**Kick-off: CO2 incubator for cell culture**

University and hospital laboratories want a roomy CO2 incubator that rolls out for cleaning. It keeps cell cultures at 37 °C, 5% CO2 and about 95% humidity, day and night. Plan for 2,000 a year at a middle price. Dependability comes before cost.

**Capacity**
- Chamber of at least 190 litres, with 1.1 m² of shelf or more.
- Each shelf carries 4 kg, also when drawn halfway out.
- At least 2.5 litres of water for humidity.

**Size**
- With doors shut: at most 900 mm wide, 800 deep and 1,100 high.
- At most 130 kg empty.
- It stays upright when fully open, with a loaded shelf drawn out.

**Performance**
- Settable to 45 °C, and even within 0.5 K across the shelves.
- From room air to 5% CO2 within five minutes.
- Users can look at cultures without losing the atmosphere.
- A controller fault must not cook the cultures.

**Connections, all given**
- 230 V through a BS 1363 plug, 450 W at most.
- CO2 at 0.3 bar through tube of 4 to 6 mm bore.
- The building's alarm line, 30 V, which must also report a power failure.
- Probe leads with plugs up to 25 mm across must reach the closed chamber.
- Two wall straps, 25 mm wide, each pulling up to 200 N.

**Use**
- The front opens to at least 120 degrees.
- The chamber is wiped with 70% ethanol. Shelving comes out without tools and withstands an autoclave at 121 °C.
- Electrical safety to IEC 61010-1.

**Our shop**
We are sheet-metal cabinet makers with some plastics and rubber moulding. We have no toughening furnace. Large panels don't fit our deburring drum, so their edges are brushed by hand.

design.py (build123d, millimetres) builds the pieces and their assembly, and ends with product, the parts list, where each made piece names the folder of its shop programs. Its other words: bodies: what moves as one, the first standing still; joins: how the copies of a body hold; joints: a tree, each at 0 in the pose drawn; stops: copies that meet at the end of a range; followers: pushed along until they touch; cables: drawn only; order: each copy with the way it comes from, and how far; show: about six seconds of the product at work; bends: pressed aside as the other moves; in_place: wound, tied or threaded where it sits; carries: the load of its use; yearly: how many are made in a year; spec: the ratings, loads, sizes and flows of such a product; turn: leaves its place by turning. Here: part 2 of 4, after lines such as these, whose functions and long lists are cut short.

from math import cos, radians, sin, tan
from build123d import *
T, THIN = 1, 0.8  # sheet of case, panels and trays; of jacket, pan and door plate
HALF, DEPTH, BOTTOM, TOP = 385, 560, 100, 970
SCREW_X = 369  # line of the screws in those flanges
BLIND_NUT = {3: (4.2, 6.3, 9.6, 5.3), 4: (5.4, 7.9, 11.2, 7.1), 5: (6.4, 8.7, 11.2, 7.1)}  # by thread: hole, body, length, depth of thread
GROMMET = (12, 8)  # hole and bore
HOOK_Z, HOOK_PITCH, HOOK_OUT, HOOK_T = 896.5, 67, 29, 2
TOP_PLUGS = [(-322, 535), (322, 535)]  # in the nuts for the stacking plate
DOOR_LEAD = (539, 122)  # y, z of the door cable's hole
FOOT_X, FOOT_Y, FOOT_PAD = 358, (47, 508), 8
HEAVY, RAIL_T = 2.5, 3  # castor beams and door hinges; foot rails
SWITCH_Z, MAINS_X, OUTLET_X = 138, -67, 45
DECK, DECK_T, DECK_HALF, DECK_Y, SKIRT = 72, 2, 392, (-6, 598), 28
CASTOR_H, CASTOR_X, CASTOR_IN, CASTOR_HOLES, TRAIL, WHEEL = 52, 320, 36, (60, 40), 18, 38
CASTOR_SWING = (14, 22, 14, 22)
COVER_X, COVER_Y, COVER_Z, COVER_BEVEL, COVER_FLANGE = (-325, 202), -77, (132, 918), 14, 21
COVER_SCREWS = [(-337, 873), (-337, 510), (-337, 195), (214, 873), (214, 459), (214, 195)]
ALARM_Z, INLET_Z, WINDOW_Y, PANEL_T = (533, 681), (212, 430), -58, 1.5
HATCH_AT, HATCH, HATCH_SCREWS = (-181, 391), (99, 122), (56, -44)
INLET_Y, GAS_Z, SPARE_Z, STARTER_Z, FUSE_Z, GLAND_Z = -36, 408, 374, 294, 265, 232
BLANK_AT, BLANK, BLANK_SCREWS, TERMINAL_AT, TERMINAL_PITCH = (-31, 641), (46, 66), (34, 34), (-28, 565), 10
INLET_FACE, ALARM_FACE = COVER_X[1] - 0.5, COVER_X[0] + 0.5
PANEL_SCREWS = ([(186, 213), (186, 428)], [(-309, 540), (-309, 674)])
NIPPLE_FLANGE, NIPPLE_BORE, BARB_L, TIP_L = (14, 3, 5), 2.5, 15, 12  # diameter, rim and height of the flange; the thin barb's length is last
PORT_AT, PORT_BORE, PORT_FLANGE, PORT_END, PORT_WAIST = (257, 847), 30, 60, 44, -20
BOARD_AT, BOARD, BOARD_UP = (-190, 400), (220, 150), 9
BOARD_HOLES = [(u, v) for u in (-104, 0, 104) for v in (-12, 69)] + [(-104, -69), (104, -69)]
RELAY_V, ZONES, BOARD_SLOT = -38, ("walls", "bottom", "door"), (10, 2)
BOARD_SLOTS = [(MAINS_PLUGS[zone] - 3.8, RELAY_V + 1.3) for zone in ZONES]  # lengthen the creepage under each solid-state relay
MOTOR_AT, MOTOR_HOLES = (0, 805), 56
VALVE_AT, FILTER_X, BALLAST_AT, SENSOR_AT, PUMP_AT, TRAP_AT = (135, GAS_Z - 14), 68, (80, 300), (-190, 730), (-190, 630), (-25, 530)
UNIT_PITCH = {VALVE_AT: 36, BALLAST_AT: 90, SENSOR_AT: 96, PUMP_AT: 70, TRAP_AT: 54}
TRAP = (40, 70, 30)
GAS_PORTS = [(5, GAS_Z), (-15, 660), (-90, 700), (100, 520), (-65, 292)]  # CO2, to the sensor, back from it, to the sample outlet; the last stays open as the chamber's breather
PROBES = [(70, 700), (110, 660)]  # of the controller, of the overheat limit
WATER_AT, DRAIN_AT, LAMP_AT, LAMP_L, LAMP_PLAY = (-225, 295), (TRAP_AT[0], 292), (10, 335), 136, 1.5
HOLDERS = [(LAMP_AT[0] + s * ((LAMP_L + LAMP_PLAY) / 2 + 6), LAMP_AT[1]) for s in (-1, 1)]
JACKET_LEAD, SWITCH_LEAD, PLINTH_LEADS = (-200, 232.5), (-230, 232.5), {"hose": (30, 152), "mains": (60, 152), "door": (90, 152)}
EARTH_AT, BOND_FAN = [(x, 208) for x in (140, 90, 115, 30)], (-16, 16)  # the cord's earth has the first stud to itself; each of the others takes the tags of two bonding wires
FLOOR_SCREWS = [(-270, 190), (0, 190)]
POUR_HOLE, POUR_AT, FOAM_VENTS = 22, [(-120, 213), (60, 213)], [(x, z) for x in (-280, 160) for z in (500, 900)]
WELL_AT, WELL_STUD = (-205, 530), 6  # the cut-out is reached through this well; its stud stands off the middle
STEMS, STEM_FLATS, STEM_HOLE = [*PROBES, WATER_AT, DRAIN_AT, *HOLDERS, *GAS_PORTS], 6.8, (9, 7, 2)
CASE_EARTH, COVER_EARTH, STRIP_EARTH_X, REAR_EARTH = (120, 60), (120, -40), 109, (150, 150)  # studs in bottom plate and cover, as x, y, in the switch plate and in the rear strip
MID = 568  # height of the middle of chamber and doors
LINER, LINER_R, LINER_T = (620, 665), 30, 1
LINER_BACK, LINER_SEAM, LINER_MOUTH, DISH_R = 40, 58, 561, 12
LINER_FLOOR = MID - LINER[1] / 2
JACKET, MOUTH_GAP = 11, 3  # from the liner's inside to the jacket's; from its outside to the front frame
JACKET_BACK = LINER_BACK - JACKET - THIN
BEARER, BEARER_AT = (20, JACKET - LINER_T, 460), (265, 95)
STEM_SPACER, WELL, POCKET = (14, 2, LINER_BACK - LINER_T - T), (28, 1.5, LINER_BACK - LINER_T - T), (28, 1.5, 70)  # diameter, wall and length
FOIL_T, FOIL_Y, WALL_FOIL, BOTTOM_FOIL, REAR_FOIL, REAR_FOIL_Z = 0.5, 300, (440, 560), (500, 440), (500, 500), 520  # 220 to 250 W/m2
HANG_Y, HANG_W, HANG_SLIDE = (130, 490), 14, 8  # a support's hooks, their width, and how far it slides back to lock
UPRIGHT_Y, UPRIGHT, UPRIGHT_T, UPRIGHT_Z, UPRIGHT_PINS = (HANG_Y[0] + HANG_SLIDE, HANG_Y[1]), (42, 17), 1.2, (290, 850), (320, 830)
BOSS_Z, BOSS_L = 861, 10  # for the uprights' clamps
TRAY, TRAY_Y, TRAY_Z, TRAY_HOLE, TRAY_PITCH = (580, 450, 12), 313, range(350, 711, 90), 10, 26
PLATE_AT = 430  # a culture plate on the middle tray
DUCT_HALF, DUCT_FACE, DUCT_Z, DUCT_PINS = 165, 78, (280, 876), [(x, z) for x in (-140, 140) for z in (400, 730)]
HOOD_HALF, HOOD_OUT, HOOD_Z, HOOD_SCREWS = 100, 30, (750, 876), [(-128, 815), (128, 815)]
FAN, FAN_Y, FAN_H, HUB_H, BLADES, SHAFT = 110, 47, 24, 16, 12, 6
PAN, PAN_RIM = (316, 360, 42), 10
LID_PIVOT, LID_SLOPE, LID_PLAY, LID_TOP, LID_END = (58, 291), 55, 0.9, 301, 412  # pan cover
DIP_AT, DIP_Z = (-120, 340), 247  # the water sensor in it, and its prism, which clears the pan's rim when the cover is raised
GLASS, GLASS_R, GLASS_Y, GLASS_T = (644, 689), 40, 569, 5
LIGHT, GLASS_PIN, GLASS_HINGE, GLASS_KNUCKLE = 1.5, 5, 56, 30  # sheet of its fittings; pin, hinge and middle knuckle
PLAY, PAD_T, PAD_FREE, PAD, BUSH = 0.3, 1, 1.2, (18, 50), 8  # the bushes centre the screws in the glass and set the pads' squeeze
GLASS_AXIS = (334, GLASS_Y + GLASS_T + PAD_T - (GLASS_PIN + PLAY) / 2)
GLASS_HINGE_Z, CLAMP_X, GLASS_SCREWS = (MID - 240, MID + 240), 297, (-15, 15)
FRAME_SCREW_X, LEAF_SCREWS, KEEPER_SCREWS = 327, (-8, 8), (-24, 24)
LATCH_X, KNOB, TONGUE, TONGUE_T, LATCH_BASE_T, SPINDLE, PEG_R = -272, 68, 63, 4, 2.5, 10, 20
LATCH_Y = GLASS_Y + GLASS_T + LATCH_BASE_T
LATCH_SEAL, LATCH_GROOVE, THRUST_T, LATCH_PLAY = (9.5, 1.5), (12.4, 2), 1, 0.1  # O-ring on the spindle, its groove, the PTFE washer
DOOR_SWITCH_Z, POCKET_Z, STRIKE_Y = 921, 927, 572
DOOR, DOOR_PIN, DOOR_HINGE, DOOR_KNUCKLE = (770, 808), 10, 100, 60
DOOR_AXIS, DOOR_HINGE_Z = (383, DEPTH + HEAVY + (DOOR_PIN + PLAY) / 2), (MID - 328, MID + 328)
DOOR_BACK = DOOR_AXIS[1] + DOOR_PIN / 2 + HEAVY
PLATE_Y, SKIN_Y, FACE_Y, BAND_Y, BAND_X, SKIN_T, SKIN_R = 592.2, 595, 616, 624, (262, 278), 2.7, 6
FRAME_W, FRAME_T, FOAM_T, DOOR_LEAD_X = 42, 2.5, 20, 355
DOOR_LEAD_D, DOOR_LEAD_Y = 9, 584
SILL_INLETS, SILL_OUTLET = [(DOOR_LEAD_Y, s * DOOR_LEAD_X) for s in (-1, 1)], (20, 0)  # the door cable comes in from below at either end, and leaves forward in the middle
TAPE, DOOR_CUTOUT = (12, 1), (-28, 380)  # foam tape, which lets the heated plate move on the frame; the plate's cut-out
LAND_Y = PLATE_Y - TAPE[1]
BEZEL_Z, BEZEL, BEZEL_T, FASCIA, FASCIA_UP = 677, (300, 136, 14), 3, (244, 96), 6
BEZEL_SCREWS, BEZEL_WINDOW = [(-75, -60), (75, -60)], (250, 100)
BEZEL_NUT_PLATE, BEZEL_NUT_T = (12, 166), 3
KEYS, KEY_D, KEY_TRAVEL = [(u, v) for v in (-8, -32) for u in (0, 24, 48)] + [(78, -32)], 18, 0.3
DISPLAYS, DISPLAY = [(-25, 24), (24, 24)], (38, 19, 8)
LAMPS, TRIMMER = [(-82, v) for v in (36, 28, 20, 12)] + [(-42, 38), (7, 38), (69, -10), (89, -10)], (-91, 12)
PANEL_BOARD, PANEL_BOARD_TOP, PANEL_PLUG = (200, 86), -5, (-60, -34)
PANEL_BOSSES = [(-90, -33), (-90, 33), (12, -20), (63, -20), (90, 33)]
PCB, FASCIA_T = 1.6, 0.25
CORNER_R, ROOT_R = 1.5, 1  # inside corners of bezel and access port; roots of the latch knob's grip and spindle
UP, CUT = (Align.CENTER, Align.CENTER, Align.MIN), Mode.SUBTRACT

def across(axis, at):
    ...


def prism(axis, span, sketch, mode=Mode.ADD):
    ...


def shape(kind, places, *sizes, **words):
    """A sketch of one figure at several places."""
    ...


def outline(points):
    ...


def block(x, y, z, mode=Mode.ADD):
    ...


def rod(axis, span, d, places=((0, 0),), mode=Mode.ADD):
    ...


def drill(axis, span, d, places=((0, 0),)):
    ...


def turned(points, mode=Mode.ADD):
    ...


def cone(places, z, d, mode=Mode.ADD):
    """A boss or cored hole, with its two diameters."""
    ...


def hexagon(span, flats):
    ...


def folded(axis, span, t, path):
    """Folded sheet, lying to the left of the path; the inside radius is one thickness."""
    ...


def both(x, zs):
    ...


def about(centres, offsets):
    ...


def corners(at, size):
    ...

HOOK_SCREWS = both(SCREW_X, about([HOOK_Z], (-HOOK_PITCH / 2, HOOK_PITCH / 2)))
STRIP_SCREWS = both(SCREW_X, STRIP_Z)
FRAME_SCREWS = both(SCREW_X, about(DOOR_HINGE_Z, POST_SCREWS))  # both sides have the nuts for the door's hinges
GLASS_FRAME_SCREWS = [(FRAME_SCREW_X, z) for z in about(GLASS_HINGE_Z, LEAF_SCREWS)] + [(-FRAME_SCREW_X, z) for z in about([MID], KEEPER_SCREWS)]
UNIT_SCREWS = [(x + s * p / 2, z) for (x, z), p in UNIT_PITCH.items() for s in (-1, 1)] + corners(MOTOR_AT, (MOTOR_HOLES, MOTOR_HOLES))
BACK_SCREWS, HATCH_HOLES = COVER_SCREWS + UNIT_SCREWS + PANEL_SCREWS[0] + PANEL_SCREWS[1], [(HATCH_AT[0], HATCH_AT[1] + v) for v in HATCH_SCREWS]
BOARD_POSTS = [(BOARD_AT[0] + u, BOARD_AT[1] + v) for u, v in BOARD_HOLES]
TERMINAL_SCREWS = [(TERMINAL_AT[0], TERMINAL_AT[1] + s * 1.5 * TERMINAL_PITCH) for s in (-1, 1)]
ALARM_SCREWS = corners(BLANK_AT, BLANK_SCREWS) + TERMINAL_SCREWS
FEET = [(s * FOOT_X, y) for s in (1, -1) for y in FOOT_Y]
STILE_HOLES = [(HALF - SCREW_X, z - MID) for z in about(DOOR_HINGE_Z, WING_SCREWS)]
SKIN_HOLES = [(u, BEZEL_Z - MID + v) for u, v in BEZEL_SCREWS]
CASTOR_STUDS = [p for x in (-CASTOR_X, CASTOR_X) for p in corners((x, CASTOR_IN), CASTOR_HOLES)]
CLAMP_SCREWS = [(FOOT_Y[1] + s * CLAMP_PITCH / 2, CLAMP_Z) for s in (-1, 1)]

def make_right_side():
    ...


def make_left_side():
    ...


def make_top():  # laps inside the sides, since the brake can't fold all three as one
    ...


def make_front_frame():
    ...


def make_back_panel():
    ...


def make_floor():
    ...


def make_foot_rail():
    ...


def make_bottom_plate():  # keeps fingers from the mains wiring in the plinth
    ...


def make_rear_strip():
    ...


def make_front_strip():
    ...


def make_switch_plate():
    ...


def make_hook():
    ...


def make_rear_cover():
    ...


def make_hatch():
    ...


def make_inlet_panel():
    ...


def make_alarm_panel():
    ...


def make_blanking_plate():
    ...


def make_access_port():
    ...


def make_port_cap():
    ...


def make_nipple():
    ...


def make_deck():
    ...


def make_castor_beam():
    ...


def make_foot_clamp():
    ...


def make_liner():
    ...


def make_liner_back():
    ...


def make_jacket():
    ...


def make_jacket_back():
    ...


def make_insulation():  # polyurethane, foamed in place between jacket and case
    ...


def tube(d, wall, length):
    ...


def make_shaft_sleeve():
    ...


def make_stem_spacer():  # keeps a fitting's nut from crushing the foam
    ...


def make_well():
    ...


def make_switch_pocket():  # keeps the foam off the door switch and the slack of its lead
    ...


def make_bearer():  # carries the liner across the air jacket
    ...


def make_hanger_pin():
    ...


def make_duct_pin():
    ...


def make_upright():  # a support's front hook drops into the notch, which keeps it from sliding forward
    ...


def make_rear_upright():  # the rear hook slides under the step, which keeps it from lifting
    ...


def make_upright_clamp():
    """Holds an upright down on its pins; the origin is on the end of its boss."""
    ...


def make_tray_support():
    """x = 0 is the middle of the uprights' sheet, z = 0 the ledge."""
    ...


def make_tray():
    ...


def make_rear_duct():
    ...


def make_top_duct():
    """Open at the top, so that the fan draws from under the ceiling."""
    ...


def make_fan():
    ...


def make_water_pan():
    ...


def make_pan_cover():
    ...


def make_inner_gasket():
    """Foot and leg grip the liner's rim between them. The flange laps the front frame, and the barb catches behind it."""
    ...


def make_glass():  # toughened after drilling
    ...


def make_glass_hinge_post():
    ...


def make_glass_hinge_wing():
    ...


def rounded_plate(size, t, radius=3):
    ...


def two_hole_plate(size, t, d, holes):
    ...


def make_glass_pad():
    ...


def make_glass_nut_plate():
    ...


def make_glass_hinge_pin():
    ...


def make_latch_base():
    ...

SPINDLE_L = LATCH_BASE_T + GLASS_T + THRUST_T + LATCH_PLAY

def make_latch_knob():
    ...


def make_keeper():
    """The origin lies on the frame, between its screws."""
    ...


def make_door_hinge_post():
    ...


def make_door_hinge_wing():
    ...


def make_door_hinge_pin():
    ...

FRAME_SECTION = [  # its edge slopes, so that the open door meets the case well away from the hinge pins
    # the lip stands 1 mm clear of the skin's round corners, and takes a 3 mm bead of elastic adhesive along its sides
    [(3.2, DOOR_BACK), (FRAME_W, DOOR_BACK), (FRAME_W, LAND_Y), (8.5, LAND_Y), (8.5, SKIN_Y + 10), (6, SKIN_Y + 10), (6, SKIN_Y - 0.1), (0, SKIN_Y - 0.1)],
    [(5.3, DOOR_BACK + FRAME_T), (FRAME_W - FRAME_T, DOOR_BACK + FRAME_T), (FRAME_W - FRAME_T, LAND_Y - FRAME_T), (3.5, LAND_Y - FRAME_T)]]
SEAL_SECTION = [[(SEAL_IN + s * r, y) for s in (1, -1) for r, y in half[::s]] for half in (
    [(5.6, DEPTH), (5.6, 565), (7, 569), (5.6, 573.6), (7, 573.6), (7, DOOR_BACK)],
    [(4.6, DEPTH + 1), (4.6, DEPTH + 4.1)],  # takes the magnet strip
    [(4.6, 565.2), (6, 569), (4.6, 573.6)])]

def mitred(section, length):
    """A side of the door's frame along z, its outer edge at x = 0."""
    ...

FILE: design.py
def make_door_stile():
    with BuildPart() as stile:
        add(mitred(FRAME_SECTION, DOOR[1]))
        drill("y", (DOOR_BACK, DOOR_BACK + FRAME_T), 5.5, STILE_HOLES)
    return stile.part


def make_door_head():
    return mitred(FRAME_SECTION, DOOR[0])


def make_door_sill():
    with BuildPart() as sill:
        add(mitred(FRAME_SECTION, DOOR[0]))
        drill("x", (0, 6), DOOR_LEAD_D, SILL_INLETS)
        drill("y", (LAND_Y - FRAME_T, LAND_Y), DOOR_LEAD_D, [SILL_OUTLET])
    return sill.part


def make_side_seal():
    return mitred(SEAL_SECTION, DOOR[1])


def make_cross_seal():
    return mitred(SEAL_SECTION, DOOR[0])


def skin_body(wall, edge=SKIN_R):
    """The solid under the door's skin, or under its inside."""
    face, band = FACE_Y - wall, BAND_Y - wall
    foot, brow = (x + wall / 4 for x in BAND_X)
    with BuildPart() as body:
        with BuildSketch(across("y", SKIN_Y)):
            RectangleRounded(DOOR[0] - 2 * wall, DOOR[1] - 2 * wall, 10 - wall)
        extrude(amount=SKIN_Y - band, taper=3)
        with BuildSketch() as hollow:
            add(outline([(-brow - 20, band), (-brow, band), (-foot, face), (foot, face), (brow, band), (brow + 20, band), (0, band + 20)]))
            fillet(hollow.vertices().group_by(Axis.Y)[0], 6 + wall)
            fillet([v for v in hollow.vertices() if abs(abs(v.X) - brow) < 0.01], 10 - wall)
        prism("z", (-DOOR[1], DOOR[1]), hollow.sketch, CUT)
        rim = [e for e in body.edges() if e.bounding_box().min.Y > SKIN_Y + 10 and max(abs(e.center().X) - DOOR[0] / 2, abs(e.center().Z) - DOOR[1] / 2) > -10]
        fillet(rim, edge - wall)
    return body.part


def make_door_skin():
    with BuildPart() as skin:
        add(skin_body(0))
        add(skin_body(SKIN_T), mode=CUT)
        prism("y", (SKIN_Y, BAND_Y), shape(SlotOverall, [(0, BEZEL_Z - MID)], *BEZEL_WINDOW), CUT)
        drill("y", (SKIN_Y, BAND_Y), 3.4, SKIN_HOLES)
    return skin.part


def make_door_plate():
    return rounded_plate((DOOR[0] - 60, DOOR[1] - 60), THIN)


def make_door_foam():
    u, v = -DOOR_CUTOUT[0], DOOR_CUTOUT[1] - MID
    with BuildPart() as foam:
        add(rounded_plate((DOOR[0] - 20, DOOR[1] - 20), FOAM_T, 5))
        prism("z", (0, FOAM_T), shape(RectangleRounded, [(0, BEZEL_Z - MID)], PANEL_BOARD[0] + 20, BEZEL[1] + 4, 10), CUT)
        block((-15, u + 6), (178 - MID, 222 - MID), (0, FOAM_T), CUT)  # room for the earth stud
        block((u - 6, u + 6), (200 - MID, v + 14), (0, FOAM_T), CUT)  # and for the cut-out
        block((-3, 3), (200 - MID, BEZEL_Z - MID), (0, FOAM_T), CUT)  # way of the display's cable
    return foam.part


def make_striker():
    high = PLATE_Y - STRIKE_Y - T
    with BuildPart() as striker:
        folded("y", (-6, 6), T, [(-24, 0), (-12, 0), (-12, high), (12, high), (12, 0), (24, 0)])
    return striker.part


# Control panel: z = 0 is the face of the door

def oval(low, high, z):
    with BuildPart() as body:
        for size, at in zip((low, high), z):
            with BuildSketch(Plane.XY.offset(at)):
                SlotOverall(*size)
        loft()
    return body.part


def make_bezel():
    (long, wide, high), wall = BEZEL, BEZEL_T
    mouth, floor = (long - 24, wide - 26), FASCIA_UP - wall
    with BuildPart() as hollow:
        add(oval((long - 2 * wall, wide - 2 * wall), (long - 12, wide - 12), (0, high - wall)))
        add(oval(FASCIA, mouth, (floor, high - wall)), mode=CUT)
        fillet(hollow.faces().sort_by(Axis.Z)[-1].outer_wire().edges(), CORNER_R)
        cone(BEZEL_SCREWS, (0, high), (11, 11.6), CUT)
    with BuildPart() as bezel:
        add(oval((long, wide), (long - 0.05, wide - 0.05), (0, 2)))
        add(oval((long - 0.05, wide - 0.05), (long - 8, wide - 8), (2, high)))
        fillet(bezel.faces().sort_by(Axis.Z)[-1].edges(), 2)
        add(oval(FASCIA, mouth, (FASCIA_UP, high)), mode=CUT)
        add(hollow.part, mode=CUT)
        cone(BEZEL_SCREWS, (wall, high), (6.2, 6.6), CUT)
        drill("z", (0, wall), 3.4, BEZEL_SCREWS)
        cone(PANEL_BOSSES, (PANEL_BOARD_TOP, floor), (6, 6.3))
        cone(PANEL_BOSSES, (PANEL_BOARD_TOP, floor + 0.8), (2.35, 2.2), CUT)
        prism("z", (floor, FASCIA_UP), shape(Circle, KEYS, KEY_D / 2) + shape(RectangleRounded, DISPLAYS, DISPLAY[0] - 1, DISPLAY[1] - 1, 1), CUT)
        drill("z", (floor, FASCIA_UP), 4.6, LAMPS + [TRIMMER])
    return bezel.part


def make_bezel_nut_plate():
    return two_hole_plate(BEZEL_NUT_PLATE, BEZEL_NUT_T, 3, [u for u, _ in BEZEL_SCREWS])


def make_fascia():
    """One closed film over keys, displays and lamps; only the overheat trimmer has a hole."""
    with BuildPart() as fascia:
        prism("z", (0, FASCIA_T), shape(SlotOverall, [(0, 0)], FASCIA[0] - 1, FASCIA[1] - 1))
        drill("z", (0, FASCIA_T), 3.2, [TRIMMER])
    return fascia.part


def bare_board(size, holes):
    with BuildPart() as board:
        block((-size[0] / 2, size[0] / 2), (-size[1] / 2, size[1] / 2), (0, PCB))
        drill("z", (0, PCB), 3.2, holes)
    return board.part


def make_display_board():
    return bare_board(PANEL_BOARD, PANEL_BOSSES)


def make_control_board():
    with BuildPart() as board:
        add(bare_board(BOARD, BOARD_HOLES))
        prism("z", (0, PCB), shape(SlotOverall, BOARD_SLOTS, *BOARD_SLOT), CUT)
    return board.part


# Bought parts: z = 0 is the face that seats

def make_screw(d, length):
    head, high = {2.9: (5.5, 2.4), 3: (5.6, 2.4), 3.5: (6.6, 2.9), 4: (8, 3.1), 5: (9.5, 3.7)}[d]
    with BuildPart() as screw:
        turned([(0, high), (0.3 * head, high), (head / 2, 0.45 * high), (head / 2, 0), (d / 2, 0), (d / 2, 0.5 - length), (d / 2 - 0.5, -length), (0, -length)])
        for x, y in ((0.45, 0.1), (0.1, 0.45)):
            block((-x * d, x * d), (-y * d, y * d), (high / 2, high), CUT)
    return screw.part


def make_nut(d, flats, high):
    with BuildPart() as nut:
        hexagon((0, high), flats)
        drill("z", (0, high), d)
    return nut.part


def make_blind_nut(d):
    """Its shank is clinched into the sheet below z = 0; its closed end keeps the foam out."""
    hole, body, length, _ = BLIND_NUT[d]
    return make_round((d / 2, -0.9), (hole / 2, -0.9), (hole / 2, 0), (body / 2, 0), (body / 2, length - 0.9), (0, length - 0.9), (0, length - 2.2), (d / 2, length - 2.2))


def make_weld_nut():
    with BuildPart() as nut:
        hexagon((0, 8), 17)
        rod("z", (-1.15, 0), 12.4)
        drill("z", (-1.15, 8), 10)
    return nut.part


def make_blind_boss(d, bore, length, depth):
    return make_round((0, 0), (d / 2, 0), (d / 2, length), (bore / 2, length), (bore / 2, length - depth), (0, length - depth))


def make_weld_boss():
    with BuildPart() as boss:
        add(make_blind_boss(8, 4, BOSS_L, 8))
        rod("z", (0, 1.5), 18)
    return boss.part


def make_stud(d, length):
    return make_round((0, 0), (d / 2, 0), (d / 2, length), (0, length))


def make_ring(d, bore, high):
    return tube(d, (d - bore) / 2, high)


def make_slab(x, y, z):
    with BuildPart() as slab:
        Box(x, y, z, align=UP)
    return slab.part


def make_round(*points):
    with BuildPart() as part:
        turned(points)
    return part.part


def make_hole_plug(d, head):
    r = d / 2
    return make_round((0, 1.5), (head / 2 - 0.8, 1.5), (head / 2, 0), (r, 0), (r, -T), (r + 0.4, -T - 0.4), (r - 0.6, -9.5), (r - 1.4, -9.5), (r - 1, 0), (0, 0))


def make_grommet(hole, bore):
    r = hole / 2
    return make_round((bore / 2, 2), (r + 1, 2), (r + 2, 0), (r, 0), (r, -T), (r + 2, -T), (r, -T - 2), (bore / 2, -T - 2))


def make_foot():
    with BuildPart() as foot:
        turned([(0, 0), (15, 0), (16, 1), (16, 5), (14, FOOT_PAD), (5, FOOT_PAD), (5, 55), (0, 55)])
        hexagon((FOOT_PAD, FOOT_PAD + 6), 17)
    return foot.part


def make_castor_plate():
    with BuildPart() as plate:
        prism("z", (-2.5, 0), shape(RectangleRounded, [(0, 0)], CASTOR_HOLES[0] + 14, CASTOR_HOLES[1] + 14, 6))
        rod("z", (-8, -2.5), 44)
        rod("z", (-20, -8), 10)
        drill("z", (-2.5, 0), 5.5, corners((0, 0), CASTOR_HOLES))
    return plate.part


AXLE = (-TRAIL, WHEEL / 2 - CASTOR_H)


def make_castor_body():
    with BuildPart() as body:
        rod("z", (-12, -8), 44)
        prism("x", (-10, 10), outline([(14, -12), (8, -26), (-TRAIL, AXLE[1] - 10), (-TRAIL - 12, AXLE[1] + 8), (-20, -12)]))
        rod("x", (-10, 10), WHEEL - 6, [AXLE])
        drill("z", (-20.2, -8), 10.1)
        drill("x", (-10, 10), 8.1, [AXLE])
    return body.part


def make_castor_wheels():
    with BuildPart() as wheels:
        rod("x", (10.3, 34), WHEEL, [AXLE])
        fillet(wheels.edges().filter_by(GeomType.CIRCLE), 3)
        drill("x", (32, 34), 24, [AXLE])
        rod("x", (32, 36), 14, [AXLE])
        mirror(about=Plane.YZ)
        rod("x", (-11, 11), 8, [AXLE])
    return wheels.part


def make_unit(at, size, ports=0):
    """A boxed unit with two ears; its hose ports or terminals stand on its far face."""
    pitch = UNIT_PITCH[at]
    with BuildPart() as unit:
        Box(*size, align=UP)
        prism("z", (0, 2), shape(SlotOverall, [(0, 0)], pitch + 12, 12))
        drill("z", (0, 2), 4.5, [(-pitch / 2, 0), (pitch / 2, 0)])
        if ports:
            rod("z", (size[2], size[2] + 10), 5, [(-ports / 2, 0), (ports / 2, 0)])
    return unit.part


VALVE_LIFT, ORIFICE = 4, 0.8  # it meters 3.4 L/min at 0.3 bar


def make_valve_body():
    line = GAS_Z - VALVE_AT[1]
    with BuildPart() as valve:
        add(make_unit(VALVE_AT, (22, 2 * (line + 9), 46)))
        rod("x", (-26, 26), 6, [(line, -INLET_Y)])
        rod("y", (line + 9, line + 36), 20, [(0, -INLET_Y)])  # coil
        for span, bore in (((-24, 26), 3), ((-26, -24), ORIFICE)):
            drill("x", span, bore, [(line, -INLET_Y)])
        drill("y", (line - 2, line + 20 + VALVE_LIFT), 6.1, [(0, -INLET_Y)])
    return valve.part


def make_water_trap():  # cooled by the back panel; dries and filters the sample ahead of pump and sensor
    with BuildPart() as trap:
        add(make_unit(TRAP_AT, TRAP, 20))
        rod("y", (-TRAP[1] / 2 - 10, 0), 5, [(0, TRAP[2] - 6)])  # drain
    return trap.part


def make_filter():
    return make_round((1.5, -24), (3, -24), (3, -7), (25, -3), (25, 3), (3, 7), (3, 24), (1.5, 24))


def make_elbow_hose():
    run = FILTER_X - 11 - GAS_PORTS[0][0]
    with BuildPart() as hose:
        with BuildLine():
            FilletPolyline((0, -10), (0, INLET_Y), (run, INLET_Y), radius=16)
        with BuildSketch(across("y", -10)):
            Circle(4.5)
            Circle(2.7, mode=CUT)
        sweep()
    return hose.part


def make_motor():
    with BuildPart() as motor:
        prism("z", (0, 2), shape(RectangleRounded, [(0, 0)], MOTOR_HOLES + 14, MOTOR_HOLES + 14, 6))
        turned([(0, 44), (26, 44), (30, 40), (30, 0), (6.95, 0), (6.95, -43), (0, -43)])
        drill("z", (-43, 30), SHAFT + 0.06)
        drill("z", (0, 2), 4.5, corners((0, 0), (MOTOR_HOLES, MOTOR_HOLES)))
        drill("z", (4.9, 30.1), 30)
    return motor.part


def make_motor_shaft():
    with BuildPart() as shaft:
        rod("z", (-FAN_Y - HUB_H - 7, 30), SHAFT)
        rod("z", (5, 30), 29)
        block((-4, 4), (SHAFT / 2 - 0.5, 4), (-FAN_Y - HUB_H - 7, -FAN_Y), CUT)
    return shaft.part


def make_fan_spring():  # grips the shaft, and keeps the fan against the end of its flat
    with BuildPart() as spring:
        add(make_ring(7, SHAFT - 0.3, 5))
        block((-0.5, 0.5), (0, 7), (0, 5), CUT)
    return spring.part


def wall_fitting(*head):
    """Its collar seals on the liner; its M8 stem has two flats, and takes a nut on the back panel."""
    with BuildPart() as fitting:
        turned([(0, -LINER_BACK - 8), (4, -LINER_BACK - 8), (4, 0), (7, 0), (7, 3), *head])
        for s in (-1, 1):
            block((-4, 4), (s * STEM_FLATS / 2, s * 4), (-LINER_BACK - 8, 0), CUT)
    return fitting.part


def make_gas_port(spout=3):
    with BuildPart() as port:
        add(wall_fitting((0, 3)))
        rod("z", (-LINER_BACK - 20, spout), 6)
        drill("z", (-LINER_BACK - 20, spout), 4)
    return port.part


def make_breather():  # too short outside its nut to hold a hose or cap; the slots keep it open under one that is pressed on
    end = -LINER_BACK - 8
    with BuildPart() as port:
        add(wall_fitting((0, 3)))
        drill("z", (end, 3), 4)
        for size in ((9, 2), (2, 9)):
            prism("z", (end, end + 1), shape(Rectangle, [(0, 0)], *size), CUT)
    return port.part


def make_temperature_probe():
    return wall_fitting((2, 3), (2, 28), (0, 29))


def make_water_sensor():  # its prism dips into the pan
    tip = DIP_Z - LID_TOP + T
    return make_round((0, tip), (3.5, tip + 3.5), (3.5, tip + 6), (5, tip + 6), (5, -4), (7, -4), (7, 0), (4, 0), (4, 7), (0, 7))


def make_cut_out():  # z = 0 is the top of the stud's washer; the body lies on the liner
    with BuildPart() as cut_out:
        rod("z", (0, TAG_T), 9)
        block((0, 7), (-3, 3), (0, TAG_T))
        block((6.5, 17), (-4, 4), (-1, 4))
        drill("z", (0, TAG_T), 4.3)
    return cut_out.part


def make_rear_heater():
    with BuildPart() as foil:
        span = (LINER_BACK - LINER_T - FOIL_T, LINER_BACK - LINER_T)
        prism("y", span, shape(Rectangle, [(0, REAR_FOIL_Z)], *REAR_FOIL))
        drill("y", span, STEM_SPACER[0] + 6, STEMS)
        drill("y", span, WELL[0] + 4, [WELL_AT])
    return foil.part


def make_lamp_holder():
    with BuildPart() as holder:
        add(wall_fitting((0, 3)))
        block((-6, 6), (-10, 10), (3, 30))
        prism("x", (-6, 6), shape(SlotOverall, [(0, 20)], 7.2, 2.4, rotation=90), CUT)  # G5
        prism("x", (-6, 6), outline([(-0.9, 22), (0.9, 22), (0.9, 24), (1.8, 30), (-1.8, 30), (-0.9, 24)]), CUT)
        prism("x", (-6, 6), shape(Rectangle, [(-3.1, 20), (3.1, 20)], 1.2, 20), CUT)  # frees the two sprung jaws
    return holder.part


def make_uv_lamp():
    with BuildPart() as lamp:
        rod("x", (-LAMP_L / 2, LAMP_L / 2), 15.5)
        rod("x", (-LAMP_L / 2 - 7, LAMP_L / 2 + 7), 2.4, [(0, -2.4), (0, 2.4)])
    return lamp.part


def make_gland():
    """M16, with a spiral tail that the cord bends upward."""
    with BuildPart() as gland:
        hexagon((0, 5), 19)
        hexagon((6, 20), 19)
        rod("z", (-8, 20), 16)
        with BuildLine():
            tail = ThreePointArc((0, 0, 20), (0, 4.8, 46.7), (0, 18.7, 70))
        with BuildSketch(Plane.XY.offset(20)):
            Circle(5.5)
        sweep()
        for k in range(7):
            with Locations(Plane(tail @ ((k + 0.7) / 7.2), z_dir=tail % ((k + 0.7) / 7.2))):
                Cylinder(9 - 0.35 * k, 4)
        drill("z", (-8, 15), 9)
    return gland.part


def make_plug():  # BS 1363
    with BuildPart() as plug:
        prism("z", (0, 24), outline([(-14, 30), (-27, 18), (-27, -14), (-12, -30), (12, -30), (27, -14), (27, 18), (14, 30)]))
        fillet(plug.edges(), 4)
        rod("y", (28, 42), 14, [(0, 12)])
        block((-2, 2), (-15, -7), (-22.7, 0))
        for x in (-11.1, 11.1):
            block((x - 3.2, x + 3.2), (9, 13), (-17.7, 0))
    return plug.part


def make_alarm_terminal():
    pitch = TERMINAL_PITCH
    with BuildPart() as terminal:
        block((-8, 8), (-2 * pitch - 1, 2 * pitch + 1), (0, 12))
        prism("z", (5, 12), shape(Rectangle, [(0, (k - 1.5) * pitch) for k in range(4)], 16, pitch - 1.6), CUT)
        drill("z", (0, 5), 3.4, [(0, -1.5 * pitch), (0, 1.5 * pitch)])
        rod("z", (5, 7.4), 5.6, [(0, -pitch / 2), (0, pitch / 2)])
        rod("z", (-9, 0), 2, [(0, -pitch / 2), (0, pitch / 2)])
    return terminal.part


def snap_body(hole, rim, depth, *front):
    """A round part that snaps into a panel."""
    r = hole / 2 - 0.05
    return make_round((0, -depth), (r, -depth), (r, -6), (r + 0.45, -PANEL_T - 0.3), (r, -PANEL_T), (r, 0), (rim / 2, 0), (rim / 2, 2), *front)


def make_mains_switch():
    with BuildPart() as switch:
        block((-12.5, 12.5), (-15.5, 15.5), (0, 2.2))
        block((-10.85, 10.85), (-14.1, 14.1), (-17, 0))
        for s in (-1, 1):
            prism("x", (-5, 5), outline([(s * 14, -PANEL_T), (s * 14.8, -PANEL_T - 0.5), (s * 14, -11)]))
        prism("z", (-26, -17), shape(Rectangle, corners((0, 0), (11, 10)), 6.3, 0.8))
        block((-10, 10), (-13.1, 13.1), (-3.7, 2.2), CUT)
        drill("x", (-10.6, 10.6), 1.3, [(0, 1.1)])
    return switch.part


def make_rocker():
    with BuildPart() as rocker:
        prism("x", (-9.8, 9.8), outline([(-12.2, -3.7), (12.6, -0.2), (12, 6), (0, 2.6), (-12.6, 2.5)]))
        rod("x", (-10.5, 10.5), 1.2, [(0, 1.1)])
    return rocker.part


DOOR_SWITCH_TRAVEL = 5


def make_door_switch():
    return make_round((0, -22), (4.95, -22), (4.95, -5), (5.4, -T - 0.3), (4.95, -T), (4.95, 0), (6, 0), (6, 2), (3.05, 2), (3.05, -3), (4, -3), (4, -11), (0, -11))


def make_door_switch_plunger():
    tip = STRIKE_Y - DEPTH
    return make_round((0, -10), (3.9, -10), (3.9, -3 - DOOR_SWITCH_TRAVEL), (3, -3 - DOOR_SWITCH_TRAVEL), (3, tip - 1), (2, tip), (0, tip))


def make_key_switch():
    with BuildPart() as switch:
        Box(12, 12, 4, align=UP)
        turned([(0, 1), (4, 1), (4, 3), (2.55, 3), (2.55, 4), (0, 4)], CUT)
    return switch.part


def make_key():
    top, r = FASCIA_UP - PANEL_BOARD_TOP, KEY_D / 2 - 0.3
    return make_round((0, 1 + KEY_TRAVEL), (3.9, 1 + KEY_TRAVEL), (3.9, 3), (2.5, 3), (2.5, 7), (r, 7), (r, top - 0.5), (r - 1, top), (0, top))


TAG_T = 0.8


def make_earth_tag(ring=8, reach=17, sleeve=4.3):
    with BuildPart() as tag:
        rod("z", (0, TAG_T), ring)
        block((0, reach), (-2, 2), (0, TAG_T))
        rod("x", (8, reach), sleeve, [(0, sleeve / 2)])
        drill("z", (0, TAG_T), 4.3)
    return tag.part


def make_culture_plate():  # SBS plate without its lid
    with BuildPart() as plate:
        prism("z", (0, 2.41), shape(RectangleRounded, [(0, 0)], 127.76, 85.48, 3.2))
        prism("z", (2.41, 14.35), shape(RectangleRounded, [(0, 0)], 123.5, 81.4, 2))
        drill("z", (3.5, 14.35), 35, [(i * 39.1, j * 19.55) for i in (-1, 0, 1) for j in (-1, 1)])
    return plate.part


# Places: a part's z points out of the side named, its y upward
REAR, RIGHT, FRONT, LEFT = 0, 90, 180, 270


def on(side, x, y, z):
    return Pos(x, y, z) * Rot(0, 0, side) * Rot(90, 0, 0)


def behind(places, y=0):
    return [on(REAR, x, y, z) for x, z in places]


def before(places, y=DEPTH):
    return [on(FRONT, x, y, z) for x, z in places]


PANEL = on(FRONT, 0, FACE_Y, BEZEL_Z)
BEAMS = [Pos(0, DECK_Y[0]), Pos(0, DECK_Y[1] - 6) * Rot(0, 0, 180)]
CASTORS = [beam * Pos(x, CASTOR_IN, CASTOR_H) for beam in BEAMS for x in (-CASTOR_X, CASTOR_X)]
SWIVELS = [Pos(place.position) * Rot(0, 0, angle) for place, angle in zip(CASTORS, CASTOR_SWING)]
SIDES = [(1, 0), (-1, 180)]  # sign of x, and the turn that a piece takes on that side
SUPPORT_X = LINER[0] / 2 - UPRIGHT[1] + UPRIGHT_T / 2
DOOR_HINGES = [Pos(*DOOR_AXIS, z) for z in DOOR_HINGE_Z]
GLASS_HINGES = [Pos(*GLASS_AXIS, z) for z in GLASS_HINGE_Z]
STILES = [Pos(-HALF, 0, MID), Pos(HALF, 0, MID) * Rot(0, 180, 0)]
HEAD, SILL = Pos(0, 0, MID + DOOR[1] / 2) * Rot(0, 90, 0), Pos(0, 0, MID - DOOR[1] / 2) * Rot(0, -90, 0)
PLUG = Pos(325, -32, 494) * Rot(0, 0, 15) * Rot(65, 0, 0)
PLUG_NECK = (PLUG * Pos(0, 42, 12)).position
BOSSES = [on(side, s * LINER[0] / 2, y, BOSS_Z) for s, side in ((1, LEFT), (-1, RIGHT)) for y in UPRIGHT_Y]
CUT_OUT = on(REAR, WELL_AT[0] - WELL_STUD, LINER_BACK - LINER_T, WELL_AT[1])
FAN_PLACE = on(FRONT, MOTOR_AT[0], FAN_Y, MOTOR_AT[1])
NUT_SEATS = {  # by thread: the piece that takes each blind nut, and its place
    3: [("Alarm panel-1", on(RIGHT, ALARM_FACE + PANEL_T, y, z)) for y, z in ALARM_SCREWS],
    4: [(host, p) for host, places in {"Back panel-1": before(BACK_SCREWS, T), "Floor-1": before(FLOOR_SCREWS, 2 * T), "Front frame-1": behind(GLASS_FRAME_SCREWS, DEPTH - T), "Rear cover-1": before(HATCH_HOLES, COVER_Y)}.items() for p in places],
    5: [("Right side-1" if p.position.X > 0 else "Left side-1", p) for p in before(HOOK_SCREWS + STRIP_SCREWS, 2 * T) + behind(FRAME_SCREWS + STRIP_SCREWS, DEPTH - 2 * T)]
    + [("Deck-1", on(side, s * (DECK_HALF - DECK_T), y, z)) for s, side in ((1, LEFT), (-1, RIGHT)) for y, z in CLAMP_SCREWS]
    + [("Top-1", Pos(x, y, TOP - T) * Rot(180, 0, 0)) for x, y in TOP_PLUGS],
}

PRESSED_EARTHS = [  # the piece, its thickness, and the tag's place; the wire leaves along x
    *[("Back panel-1", T, p * Rot(0, 0, 90)) for p in behind(EARTH_AT)], ("Bottom plate-1", T, Pos(*CASE_EARTH, BOTTOM) * Rot(0, 0, 180)),
    ("Switch plate-1", PANEL_T, on(REAR, STRIP_EARTH_X, DEPTH - T - PANEL_T, SWITCH_Z) * Rot(0, 0, 180)), ("Rear cover-1", T, Pos(*COVER_EARTH, COVER_Z[0])),
    ("Rear strip-1", T, behind([REAR_EARTH])[0] * Rot(0, 0, 90))]
WELDED_EARTHS = [on(REAR, -272, LINER_BACK - LINER_T, 330) * Rot(0, 0, -90), on(FRONT, -26, PLATE_Y + THIN, 209) * Rot(0, 0, 180)]  # liner, door plate
WELD_STUDS = WELDED_EARTHS + [CUT_OUT]
EARTHS = [p for *_, p in PRESSED_EARTHS] + [p * Pos(0, 0, 1) for p in WELDED_EARTHS]
BOND_STUDS = range(1, len(EARTH_AT))
EARTH_TAGS = [p for k, p in enumerate(EARTHS) if k not in BOND_STUDS]
BOND_TAGS = [EARTHS[k] * Pos(0, 0, layer * TAG_T) * Rot(0, 0, turn) for k in BOND_STUDS for layer, turn in enumerate(BOND_FAN)]
TAG_TOPS = [p * Pos(0, 0, TAG_T * (len(BOND_FAN) if k in BOND_STUDS else 1)) for k, p in enumerate(EARTHS)]

if __name__ == "__main__":
    m3x6, m3x10, m4x8, m5x8, m5x10 = (make_screw(*size) for size in ((3, 6), (3, 10), (4, 8), (5, 8), (5, 10)))
    blind, tag = {d: make_blind_nut(d) for d in BLIND_NUT}, make_earth_tag()
    hook, pin, support, tray = make_hook(), make_hanger_pin(), make_tray_support(), make_tray()
    nipple, cap, grommet, pad, m10_nut = make_nipple(), make_port_cap(), make_grommet(*GROMMET), make_glass_pad(), make_nut(10, 16, 8.4)
    thumb_screw, lock_washer = make_round((0, -8), (2, -8), (2, 0), (4, 0), (4, 6), (8, 6), (8, 9.5), (0, 9.5)), make_ring(8, 4.3, 0.6)
    liner_out, clamps = LINER[0] / 2 + LINER_T, [(CLAMP_X, z) for z in GLASS_HINGE_Z]
    assembly = Compound(children=[
        Location() * make_right_side(),  # Right side-1
        Location() * make_left_side(),  # Left side-1
        Location() * make_top(),  # Top-1
        Location() * make_front_frame(),  # Front frame-1
        Location() * make_back_panel(),  # Back panel-1
        Location() * make_floor(),  # Floor-1
        *[Pos(s * FOOT_X, sum(FOOT_Y) / 2, BOTTOM) * Rot(0, 0, turn) * make_foot_rail() for s, turn in SIDES],  # Foot rail
        Location() * make_bottom_plate(),  # Bottom plate-1
        *[p * blind[3] for _, p in NUT_SEATS[3]],  # Blind nut M3
        *[p * blind[4] for _, p in NUT_SEATS[4]],  # Blind nut M4
        *[p * blind[5] for _, p in NUT_SEATS[5]],  # Blind nut M5
        *[Pos(x, y, BOTTOM + RAIL_T) * make_weld_nut() for x, y in FEET],  # Weld nut
        *[Pos(x, y, DECK) * make_foot() for x, y in FEET],  # Foot
        Location() * make_rear_strip(),  # Rear strip-1
        Pos(0, DEPTH) * Rot(0, 0, 180) * make_front_strip(),  # Front strip-1
        on(FRONT, 0, DEPTH - T, SWITCH_Z) * make_switch_plate(),  # Switch plate-1
        *[p * m5x8 for p in behind(STRIP_SCREWS) + before(STRIP_SCREWS)],  # Strip screw
        *[p * m4x8 for p in behind(FLOOR_SCREWS)],  # Back screw
        *[p * hook for p in behind(both(SCREW_X, [HOOK_Z]))],  # Hook
        *[p * m5x8 for p in behind(HOOK_SCREWS, -HOOK_T)],  # Hook screw
        *[Pos(x, y, TOP) * make_round((0, -6), (2.5, -6), (2.5, 0), (8.25, 0), (7.5, 1.5), (0, 1.5)) for x, y in TOP_PLUGS],  # Top plug
        *[p * make_hole_plug(POUR_HOLE, 26) for p in behind(POUR_AT)],  # Pour plug
        on(LEFT, -HALF, *DOOR_LEAD) * make_hole_plug(16, 20),  # Side plug-1
        *[p * grommet for p in behind([JACKET_LEAD, SWITCH_LEAD, *PLINTH_LEADS.values()]) + behind([JACKET_LEAD], JACKET_BACK)],  # Grommet
        on(RIGHT, HALF, *DOOR_LEAD) * make_grommet(16, DOOR_LEAD_D),  # Cable clamp-1
        Location() * make_rear_cover(),  # Rear cover-1
        *[p * m4x8 for p in behind(COVER_SCREWS, -T)],  # Cover screw
        behind([HATCH_AT], COVER_Y - T)[0] * make_hatch(),  # Hatch-1
        *[p * lock_washer for p in behind(HATCH_HOLES, COVER_Y - 2 * T)],  # Hatch washer
        *[p * m4x8 for p in behind(HATCH_HOLES, COVER_Y - 2 * T - 0.6)],  # Hatch screw
        behind([PORT_AT])[0] * make_access_port(),  # Access port-1
        *[p * cap for p in behind([PORT_AT], -3) + before([PORT_AT], PORT_END)],  # Port cap

        Location() * make_deck(),  # Deck-1
        *[p * make_castor_beam() for p in BEAMS],  # Castor beam
        *[p * make_castor_plate() for p in CASTORS],  # Castor plate
        *[p * make_castor_body() for p in SWIVELS],  # Castor body
        *[p * make_castor_wheels() for p in SWIVELS],  # Castor wheels
        *[p * Pos(x, y, CASTOR_H + HEAVY) * Rot(180, 0, 0) * make_stud(5, 10) for p in BEAMS for x, y in CASTOR_STUDS],  # Castor stud
        *[p * Pos(x, y, CASTOR_H - 2.5) * Rot(180, 0, 0) * make_nut(5, 8, 4.7) for p in BEAMS for x, y in CASTOR_STUDS],  # Castor nut
        *[Pos(s * FOOT_X, FOOT_Y[1], DECK) * Rot(0, 0, turn) * make_foot_clamp() for s, turn in SIDES],  # Foot clamp
        *[on(side, s * (DECK_HALF + DECK_T), y, z) * m5x8 for s, side in ((1, RIGHT), (-1, LEFT)) for y, z in CLAMP_SCREWS],  # Clamp screw

        Location() * make_liner(),  # Liner-1
        Location() * make_liner_back(),  # Liner back-1
        Location() * make_jacket(),  # Jacket-1
        Location() * make_jacket_back(),  # Jacket back-1
        *[on(FRONT, s * BEARER_AT[0], BEARER_AT[1], LINER_FLOOR - (JACKET + LINER_T) / 2) * make_bearer() for s in (-1, 1)],  # Bearer
        *[p * make_stem_spacer() for p in before(STEMS, T)],  # Stem spacer
        Location() * make_insulation(),  # Insulation-1
        before([WELL_AT], T)[0] * make_well(),  # Well-1
        on(REAR, 0, DEPTH - T, POCKET_Z) * make_switch_pocket(),  # Switch pocket-1
        *[p * make_ring(25.6, 5, 8) for p in before([WELL_AT], T) + before([(0, POCKET_Z)], DEPTH - T - POCKET[2])],  # Bung
        *[on(side, s * liner_out, FOIL_Y, MID) * make_slab(*WALL_FOIL, FOIL_T) for s, side in ((1, RIGHT), (-1, LEFT))],  # Wall heater
        Pos(0, FOIL_Y, LINER_FLOOR + LINER[1] + LINER_T) * Rot(0, 0, 90) * make_slab(*WALL_FOIL, FOIL_T),  # Top heater-1
        Location() * make_rear_heater(),  # Rear heater-1
        Pos(0, FOIL_Y, LINER_FLOOR - LINER_T - FOIL_T) * make_slab(*BOTTOM_FOIL, FOIL_T),  # Bottom heater-1
        CUT_OUT * Pos(0, 0, 1) * make_cut_out(),  # Cut-out-1
        CUT_OUT * Pos(0, 0, 1 + TAG_T) * make_nut(4, 7, 3.2),  # Cut-out nut-1
        behind([MOTOR_AT], LINER_BACK + 2)[0] * make_shaft_sleeve(),  # Shaft sleeve-1
        behind([MOTOR_AT], LINER_BACK + 2)[0] * make_ring(18.5, 13.5, 12),  # Motor seal-1
        *[on(side, s * LINER[0] / 2, y, z) * pin for s, side in ((1, LEFT), (-1, RIGHT)) for y in UPRIGHT_Y for z in UPRIGHT_PINS],  # Hanger pin
        *[on(side, s * DUCT_HALF, *LID_PIVOT) * pin for s, side in ((1, RIGHT), (-1, LEFT))],  # Hanger pin
        *[p * make_duct_pin() for p in before(DUCT_PINS, LINER_BACK)],  # Duct pin
        *[Pos(s * LINER[0] / 2, UPRIGHT_Y[1]) * Rot(0, 0, turn) * make_upright() for s, turn in SIDES],  # Upright
        *[Pos(s * LINER[0] / 2, UPRIGHT_Y[0]) * Rot(0, 0, turn) * make_rear_upright() for s, turn in SIDES],  # Rear upright
        *[p * make_weld_boss() for p in BOSSES],  # Weld boss
        *[p * Pos(0, 0, BOSS_L) * make_upright_clamp() for p in BOSSES],  # Upright clamp
        *[Pos(s * SUPPORT_X, sum(HANG_Y) / 2, z) * Rot(0, 0, turn) * support for s, turn in SIDES for z in TRAY_Z],  # Tray support
        *[Pos(0, TRAY_Y, z) * tray for z in TRAY_Z],  # Tray
        Pos(0, PLATE_AT, TRAY_Z[2] + T) * make_culture_plate(),  # Culture plate-1
        Location() * make_rear_duct(),  # Rear duct-1
        *[p * blind[4] for p in behind(HOOD_SCREWS, DUCT_FACE - T)],  # Duct nut
        Location() * make_top_duct(),  # Top duct-1
        *[p * thumb_screw for p in before(HOOD_SCREWS, DUCT_FACE + T) + [p * Pos(0, 0, BOSS_L + UPRIGHT_T) for p in BOSSES]],  # Thumb screw
        FAN_PLACE * make_fan(),  # Fan-1
        FAN_PLACE * Pos(0, 0, HUB_H) * make_fan_spring(),  # Fan spring-1
        Pos(0, LINER_BACK + PAN[1] / 2 + 0.1, LINER_FLOOR) * make_water_pan(),  # Water pan-1
        Location() * make_pan_cover(),  # Pan cover-1
        Location() * make_inner_gasket(),  # Inner gasket-1

        behind([MOTOR_AT])[0] * make_motor(),  # Fan motor-1
        behind([MOTOR_AT])[0] * make_motor_shaft(),  # Motor shaft-1
        *[p * make_gas_port() for p in before(GAS_PORTS[:-1], LINER_BACK)],  # Gas port
        before(GAS_PORTS[-1:], LINER_BACK)[0] * make_breather(),  # Breather-1
        before([DRAIN_AT], LINER_BACK)[0] * make_gas_port(24),  # Drain port-1
        *[p * make_temperature_probe() for p in before(PROBES, LINER_BACK)],  # Temperature probe
        before([WATER_AT], LINER_BACK)[0] * wall_fitting((5, 3), (5, 28), (0, 28)),  # Sensor socket-1
        Pos(*DIP_AT, LID_TOP - T) * make_water_sensor(),  # Water sensor-1
        Pos(*DIP_AT, LID_TOP) * make_nut(8, 13, 4),  # Sensor nut-1
        *[p * make_lamp_holder() for p in before(HOLDERS, LINER_BACK)],  # Lamp holder
        before([LAMP_AT], LINER_BACK + 20)[0] * make_uv_lamp(),  # UV lamp-1
        *[p * make_nut(8, 13, 6.8) for p in behind(STEMS)],  # Stem nut
        behind([VALVE_AT])[0] * make_valve_body(),  # Gas valve-1
        Pos(VALVE_AT[0], INLET_Y, GAS_Z - 2) * make_round((0, 0), (3, 0), (3, 22), (0, 22)),  # Valve plunger-1
        on(RIGHT, FILTER_X, INLET_Y, GAS_Z) * make_filter(),  # Gas filter-1
        *[on(RIGHT, x, INLET_Y, GAS_Z) * make_ring(9, 5.4, 42) for x in (VALVE_AT[0] + 13, FILTER_X + 11)],  # Gas hose
        Pos(GAS_PORTS[0][0], 0, GAS_Z) * make_elbow_hose(),  # Elbow hose-1
        behind([BALLAST_AT])[0] * make_unit(BALLAST_AT, (76, 40, 28)),  # Ballast-1
        behind([SENSOR_AT])[0] * make_unit(SENSOR_AT, (82, 50, 30), 50),  # CO2 sensor-1
        behind([PUMP_AT])[0] * make_unit(PUMP_AT, (56, 30, 30), 16),  # Sample pump-1
        behind([TRAP_AT])[0] * make_water_trap(),  # Water trap-1
        *[p * m4x8 for p in behind(UNIT_SCREWS, -2)],  # Unit screw
        *[p * make_blind_boss(4.2, 3, BOARD_UP + T, 7) for p in behind(BOARD_POSTS, T)],  # Standoff
        behind([BOARD_AT], -BOARD_UP)[0] * make_control_board(),  # Control board-1
        *[p * m3x6 for p in behind(BOARD_POSTS, -BOARD_UP - PCB)],  # Board screw
        *[p * Pos(0, 0, -t) * make_stud(4, 10) for _, t, p in PRESSED_EARTHS],  # Earth stud
        *[p * make_round((0, 0), (2.75, 0), (2.75, 1), (2, 1), (2, 8), (0, 8)) for p in WELD_STUDS],  # Weld stud
        *[p * make_ring(12, 6, 1) for p in WELD_STUDS],  # Stud washer
        *[p * tag for p in EARTH_TAGS],  # Earth tag
        *[p * tag for p in BOND_TAGS],  # Bonding tag
        *[p * lock_washer for p in TAG_TOPS],  # Earth lock washer
        *[p * Pos(0, 0, 0.6) * make_nut(4, 7, 3.2) for p in TAG_TOPS],  # Earth nut

        Location() * make_inlet_panel(),  # Inlet panel-1
        Location() * make_alarm_panel(),  # Alarm panel-1
        *[p * m4x8 for p in behind(PANEL_SCREWS[0] + PANEL_SCREWS[1], -PANEL_T)],  # Panel screw
        *[p * nipple for p in (on(RIGHT, INLET_FACE, INLET_Y, GAS_Z), on(FRONT, OUTLET_X, DEPTH - T, SWITCH_Z))],  # Nipple
        *[p * m10_nut for p in (on(LEFT, INLET_FACE - PANEL_T, INLET_Y, GAS_Z), on(REAR, OUTLET_X, DEPTH - T - PANEL_T, SWITCH_Z))],  # Nipple nut
        on(FRONT, OUTLET_X, DEPTH + 7 + TIP_L, SWITCH_Z) * make_round((2.4, 0), (4.5, 0), (4.5, 13), (3.5, 14), (0, 14), (0, 12), (2.4, 12)),  # Outlet cap-1
        on(RIGHT, INLET_FACE, INLET_Y, STARTER_Z) * snap_body(22, 24, 26, (9.5, 2), (9.5, 11), (8.5, 12), (0, 12)),  # Glow starter-1
        on(RIGHT, INLET_FACE, INLET_Y, FUSE_Z) * snap_body(13, 20, 32, (7, 2), (7, 4), (0, 4)),  # Fuse holder-1
        on(RIGHT, INLET_FACE, INLET_Y, GLAND_Z) * make_gland(),  # Cord gland-1
        on(LEFT, INLET_FACE - PANEL_T, INLET_Y, GLAND_Z) * make_nut(16, 22, 5),  # Gland nut-1
        PLUG * make_plug(),  # Mains plug-1
        on(LEFT, ALARM_FACE, *BLANK_AT) * make_blanking_plate(),  # Blanking plate-1
        *[on(LEFT, ALARM_FACE - T, y, z) * m3x6 for y, z in corners(BLANK_AT, BLANK_SCREWS)],  # Blanking screw
        on(LEFT, ALARM_FACE, *TERMINAL_AT) * make_alarm_terminal(),  # Alarm terminal-1
        *[on(LEFT, ALARM_FACE - 5, y, z) * m3x10 for y, z in TERMINAL_SCREWS],  # Terminal screw
        on(FRONT, MAINS_X, DEPTH - T, SWITCH_Z) * make_mains_switch(),  # Mains switch-1
        on(FRONT, MAINS_X, DEPTH - T, SWITCH_Z) * make_rocker(),  # Rocker-1
        on(FRONT, 0, DEPTH, DOOR_SWITCH_Z) * make_door_switch(),  # Door switch-1
        on(FRONT, 0, DEPTH, DOOR_SWITCH_Z) * make_door_switch_plunger(),  # Switch plunger-1

        on(REAR, 0, GLASS_Y + GLASS_T, MID) * make_glass(),  # Glass-1
        *[p * make_glass_hinge_post() for p in GLASS_HINGES],  # Glass hinge post
        *[p * make_glass_hinge_wing() for p in GLASS_HINGES],  # Glass hinge wing
        *[p * Pos(0, 0, GLASS_HINGE / 2) * make_glass_hinge_pin() for p in GLASS_HINGES],  # Glass hinge pin
        *[p * Pos(0, 0, -GLASS_KNUCKLE / 2 - 1) * make_ring(8, 5.3, 1) for p in GLASS_HINGES],  # Glass hinge washer
        *[p * pad for p in behind(clamps, GLASS_Y) + before(clamps, GLASS_Y + GLASS_T)],  # Glass pad
        *[on(FRONT, CLAMP_X, GLASS_Y - PAD_T, z) * make_ring(BUSH, 4.2, GLASS_T + 2 * PAD_T) for z in about(GLASS_HINGE_Z, GLASS_SCREWS)],  # Glass bush
        *[p * make_glass_nut_plate() for p in behind(clamps, GLASS_Y - PAD_T)],  # Glass nut plate
        *[on(FRONT, CLAMP_X, GLASS_Y + GLASS_T + PAD_T + LIGHT, z) * make_screw(4, 14) for z in about(GLASS_HINGE_Z, GLASS_SCREWS)],  # Glass screw
        Pos(-FRAME_SCREW_X, DEPTH, MID) * make_keeper(),  # Keeper-1
        *[p * m4x8 for p in before(GLASS_FRAME_SCREWS, DEPTH + LIGHT)],  # Fitting screw
        on(FRONT, LATCH_X, LATCH_Y, MID) * make_latch_base(),  # Latch base-1
        on(FRONT, LATCH_X, LATCH_Y, MID) * make_latch_knob(),  # Latch knob-1
        on(REAR, LATCH_X, GLASS_Y + LATCH_GROOVE[1] / 2, MID) * Torus(sum(LATCH_SEAL) / 2, LATCH_SEAL[1] / 2),  # Latch seal-1
        on(FRONT, LATCH_X, LATCH_Y - SPINDLE_L, MID) * make_ring(22, SPINDLE + 0.2, THRUST_T),  # Thrust washer-1
        on(REAR, LATCH_X, LATCH_Y - SPINDLE_L, MID) * make_ring(22, 3.8, 1.5),  # Latch washer-1
        on(REAR, LATCH_X, LATCH_Y - SPINDLE_L - 1.5, MID) * make_screw(3.5, 9.5),  # Latch screw-1

        *[p * make_door_hinge_post() for p in DOOR_HINGES],  # Door hinge post
        *[p * m5x10 for p in before(FRAME_SCREWS[4:], DEPTH + HEAVY)],  # Frame screw
        *[p * m5x8 for p in before(FRAME_SCREWS[:4])],  # Spare screw
        *[p * make_door_hinge_wing() for p in DOOR_HINGES],  # Door hinge wing
        *[p * Pos(0, 0, DOOR_HINGE / 2) * make_door_hinge_pin() for p in DOOR_HINGES],  # Door hinge pin
        *[p * Pos(0, 0, -DOOR_KNUCKLE / 2 - 1) * make_ring(15, 10.3, 1) for p in DOOR_HINGES],  # Door hinge washer
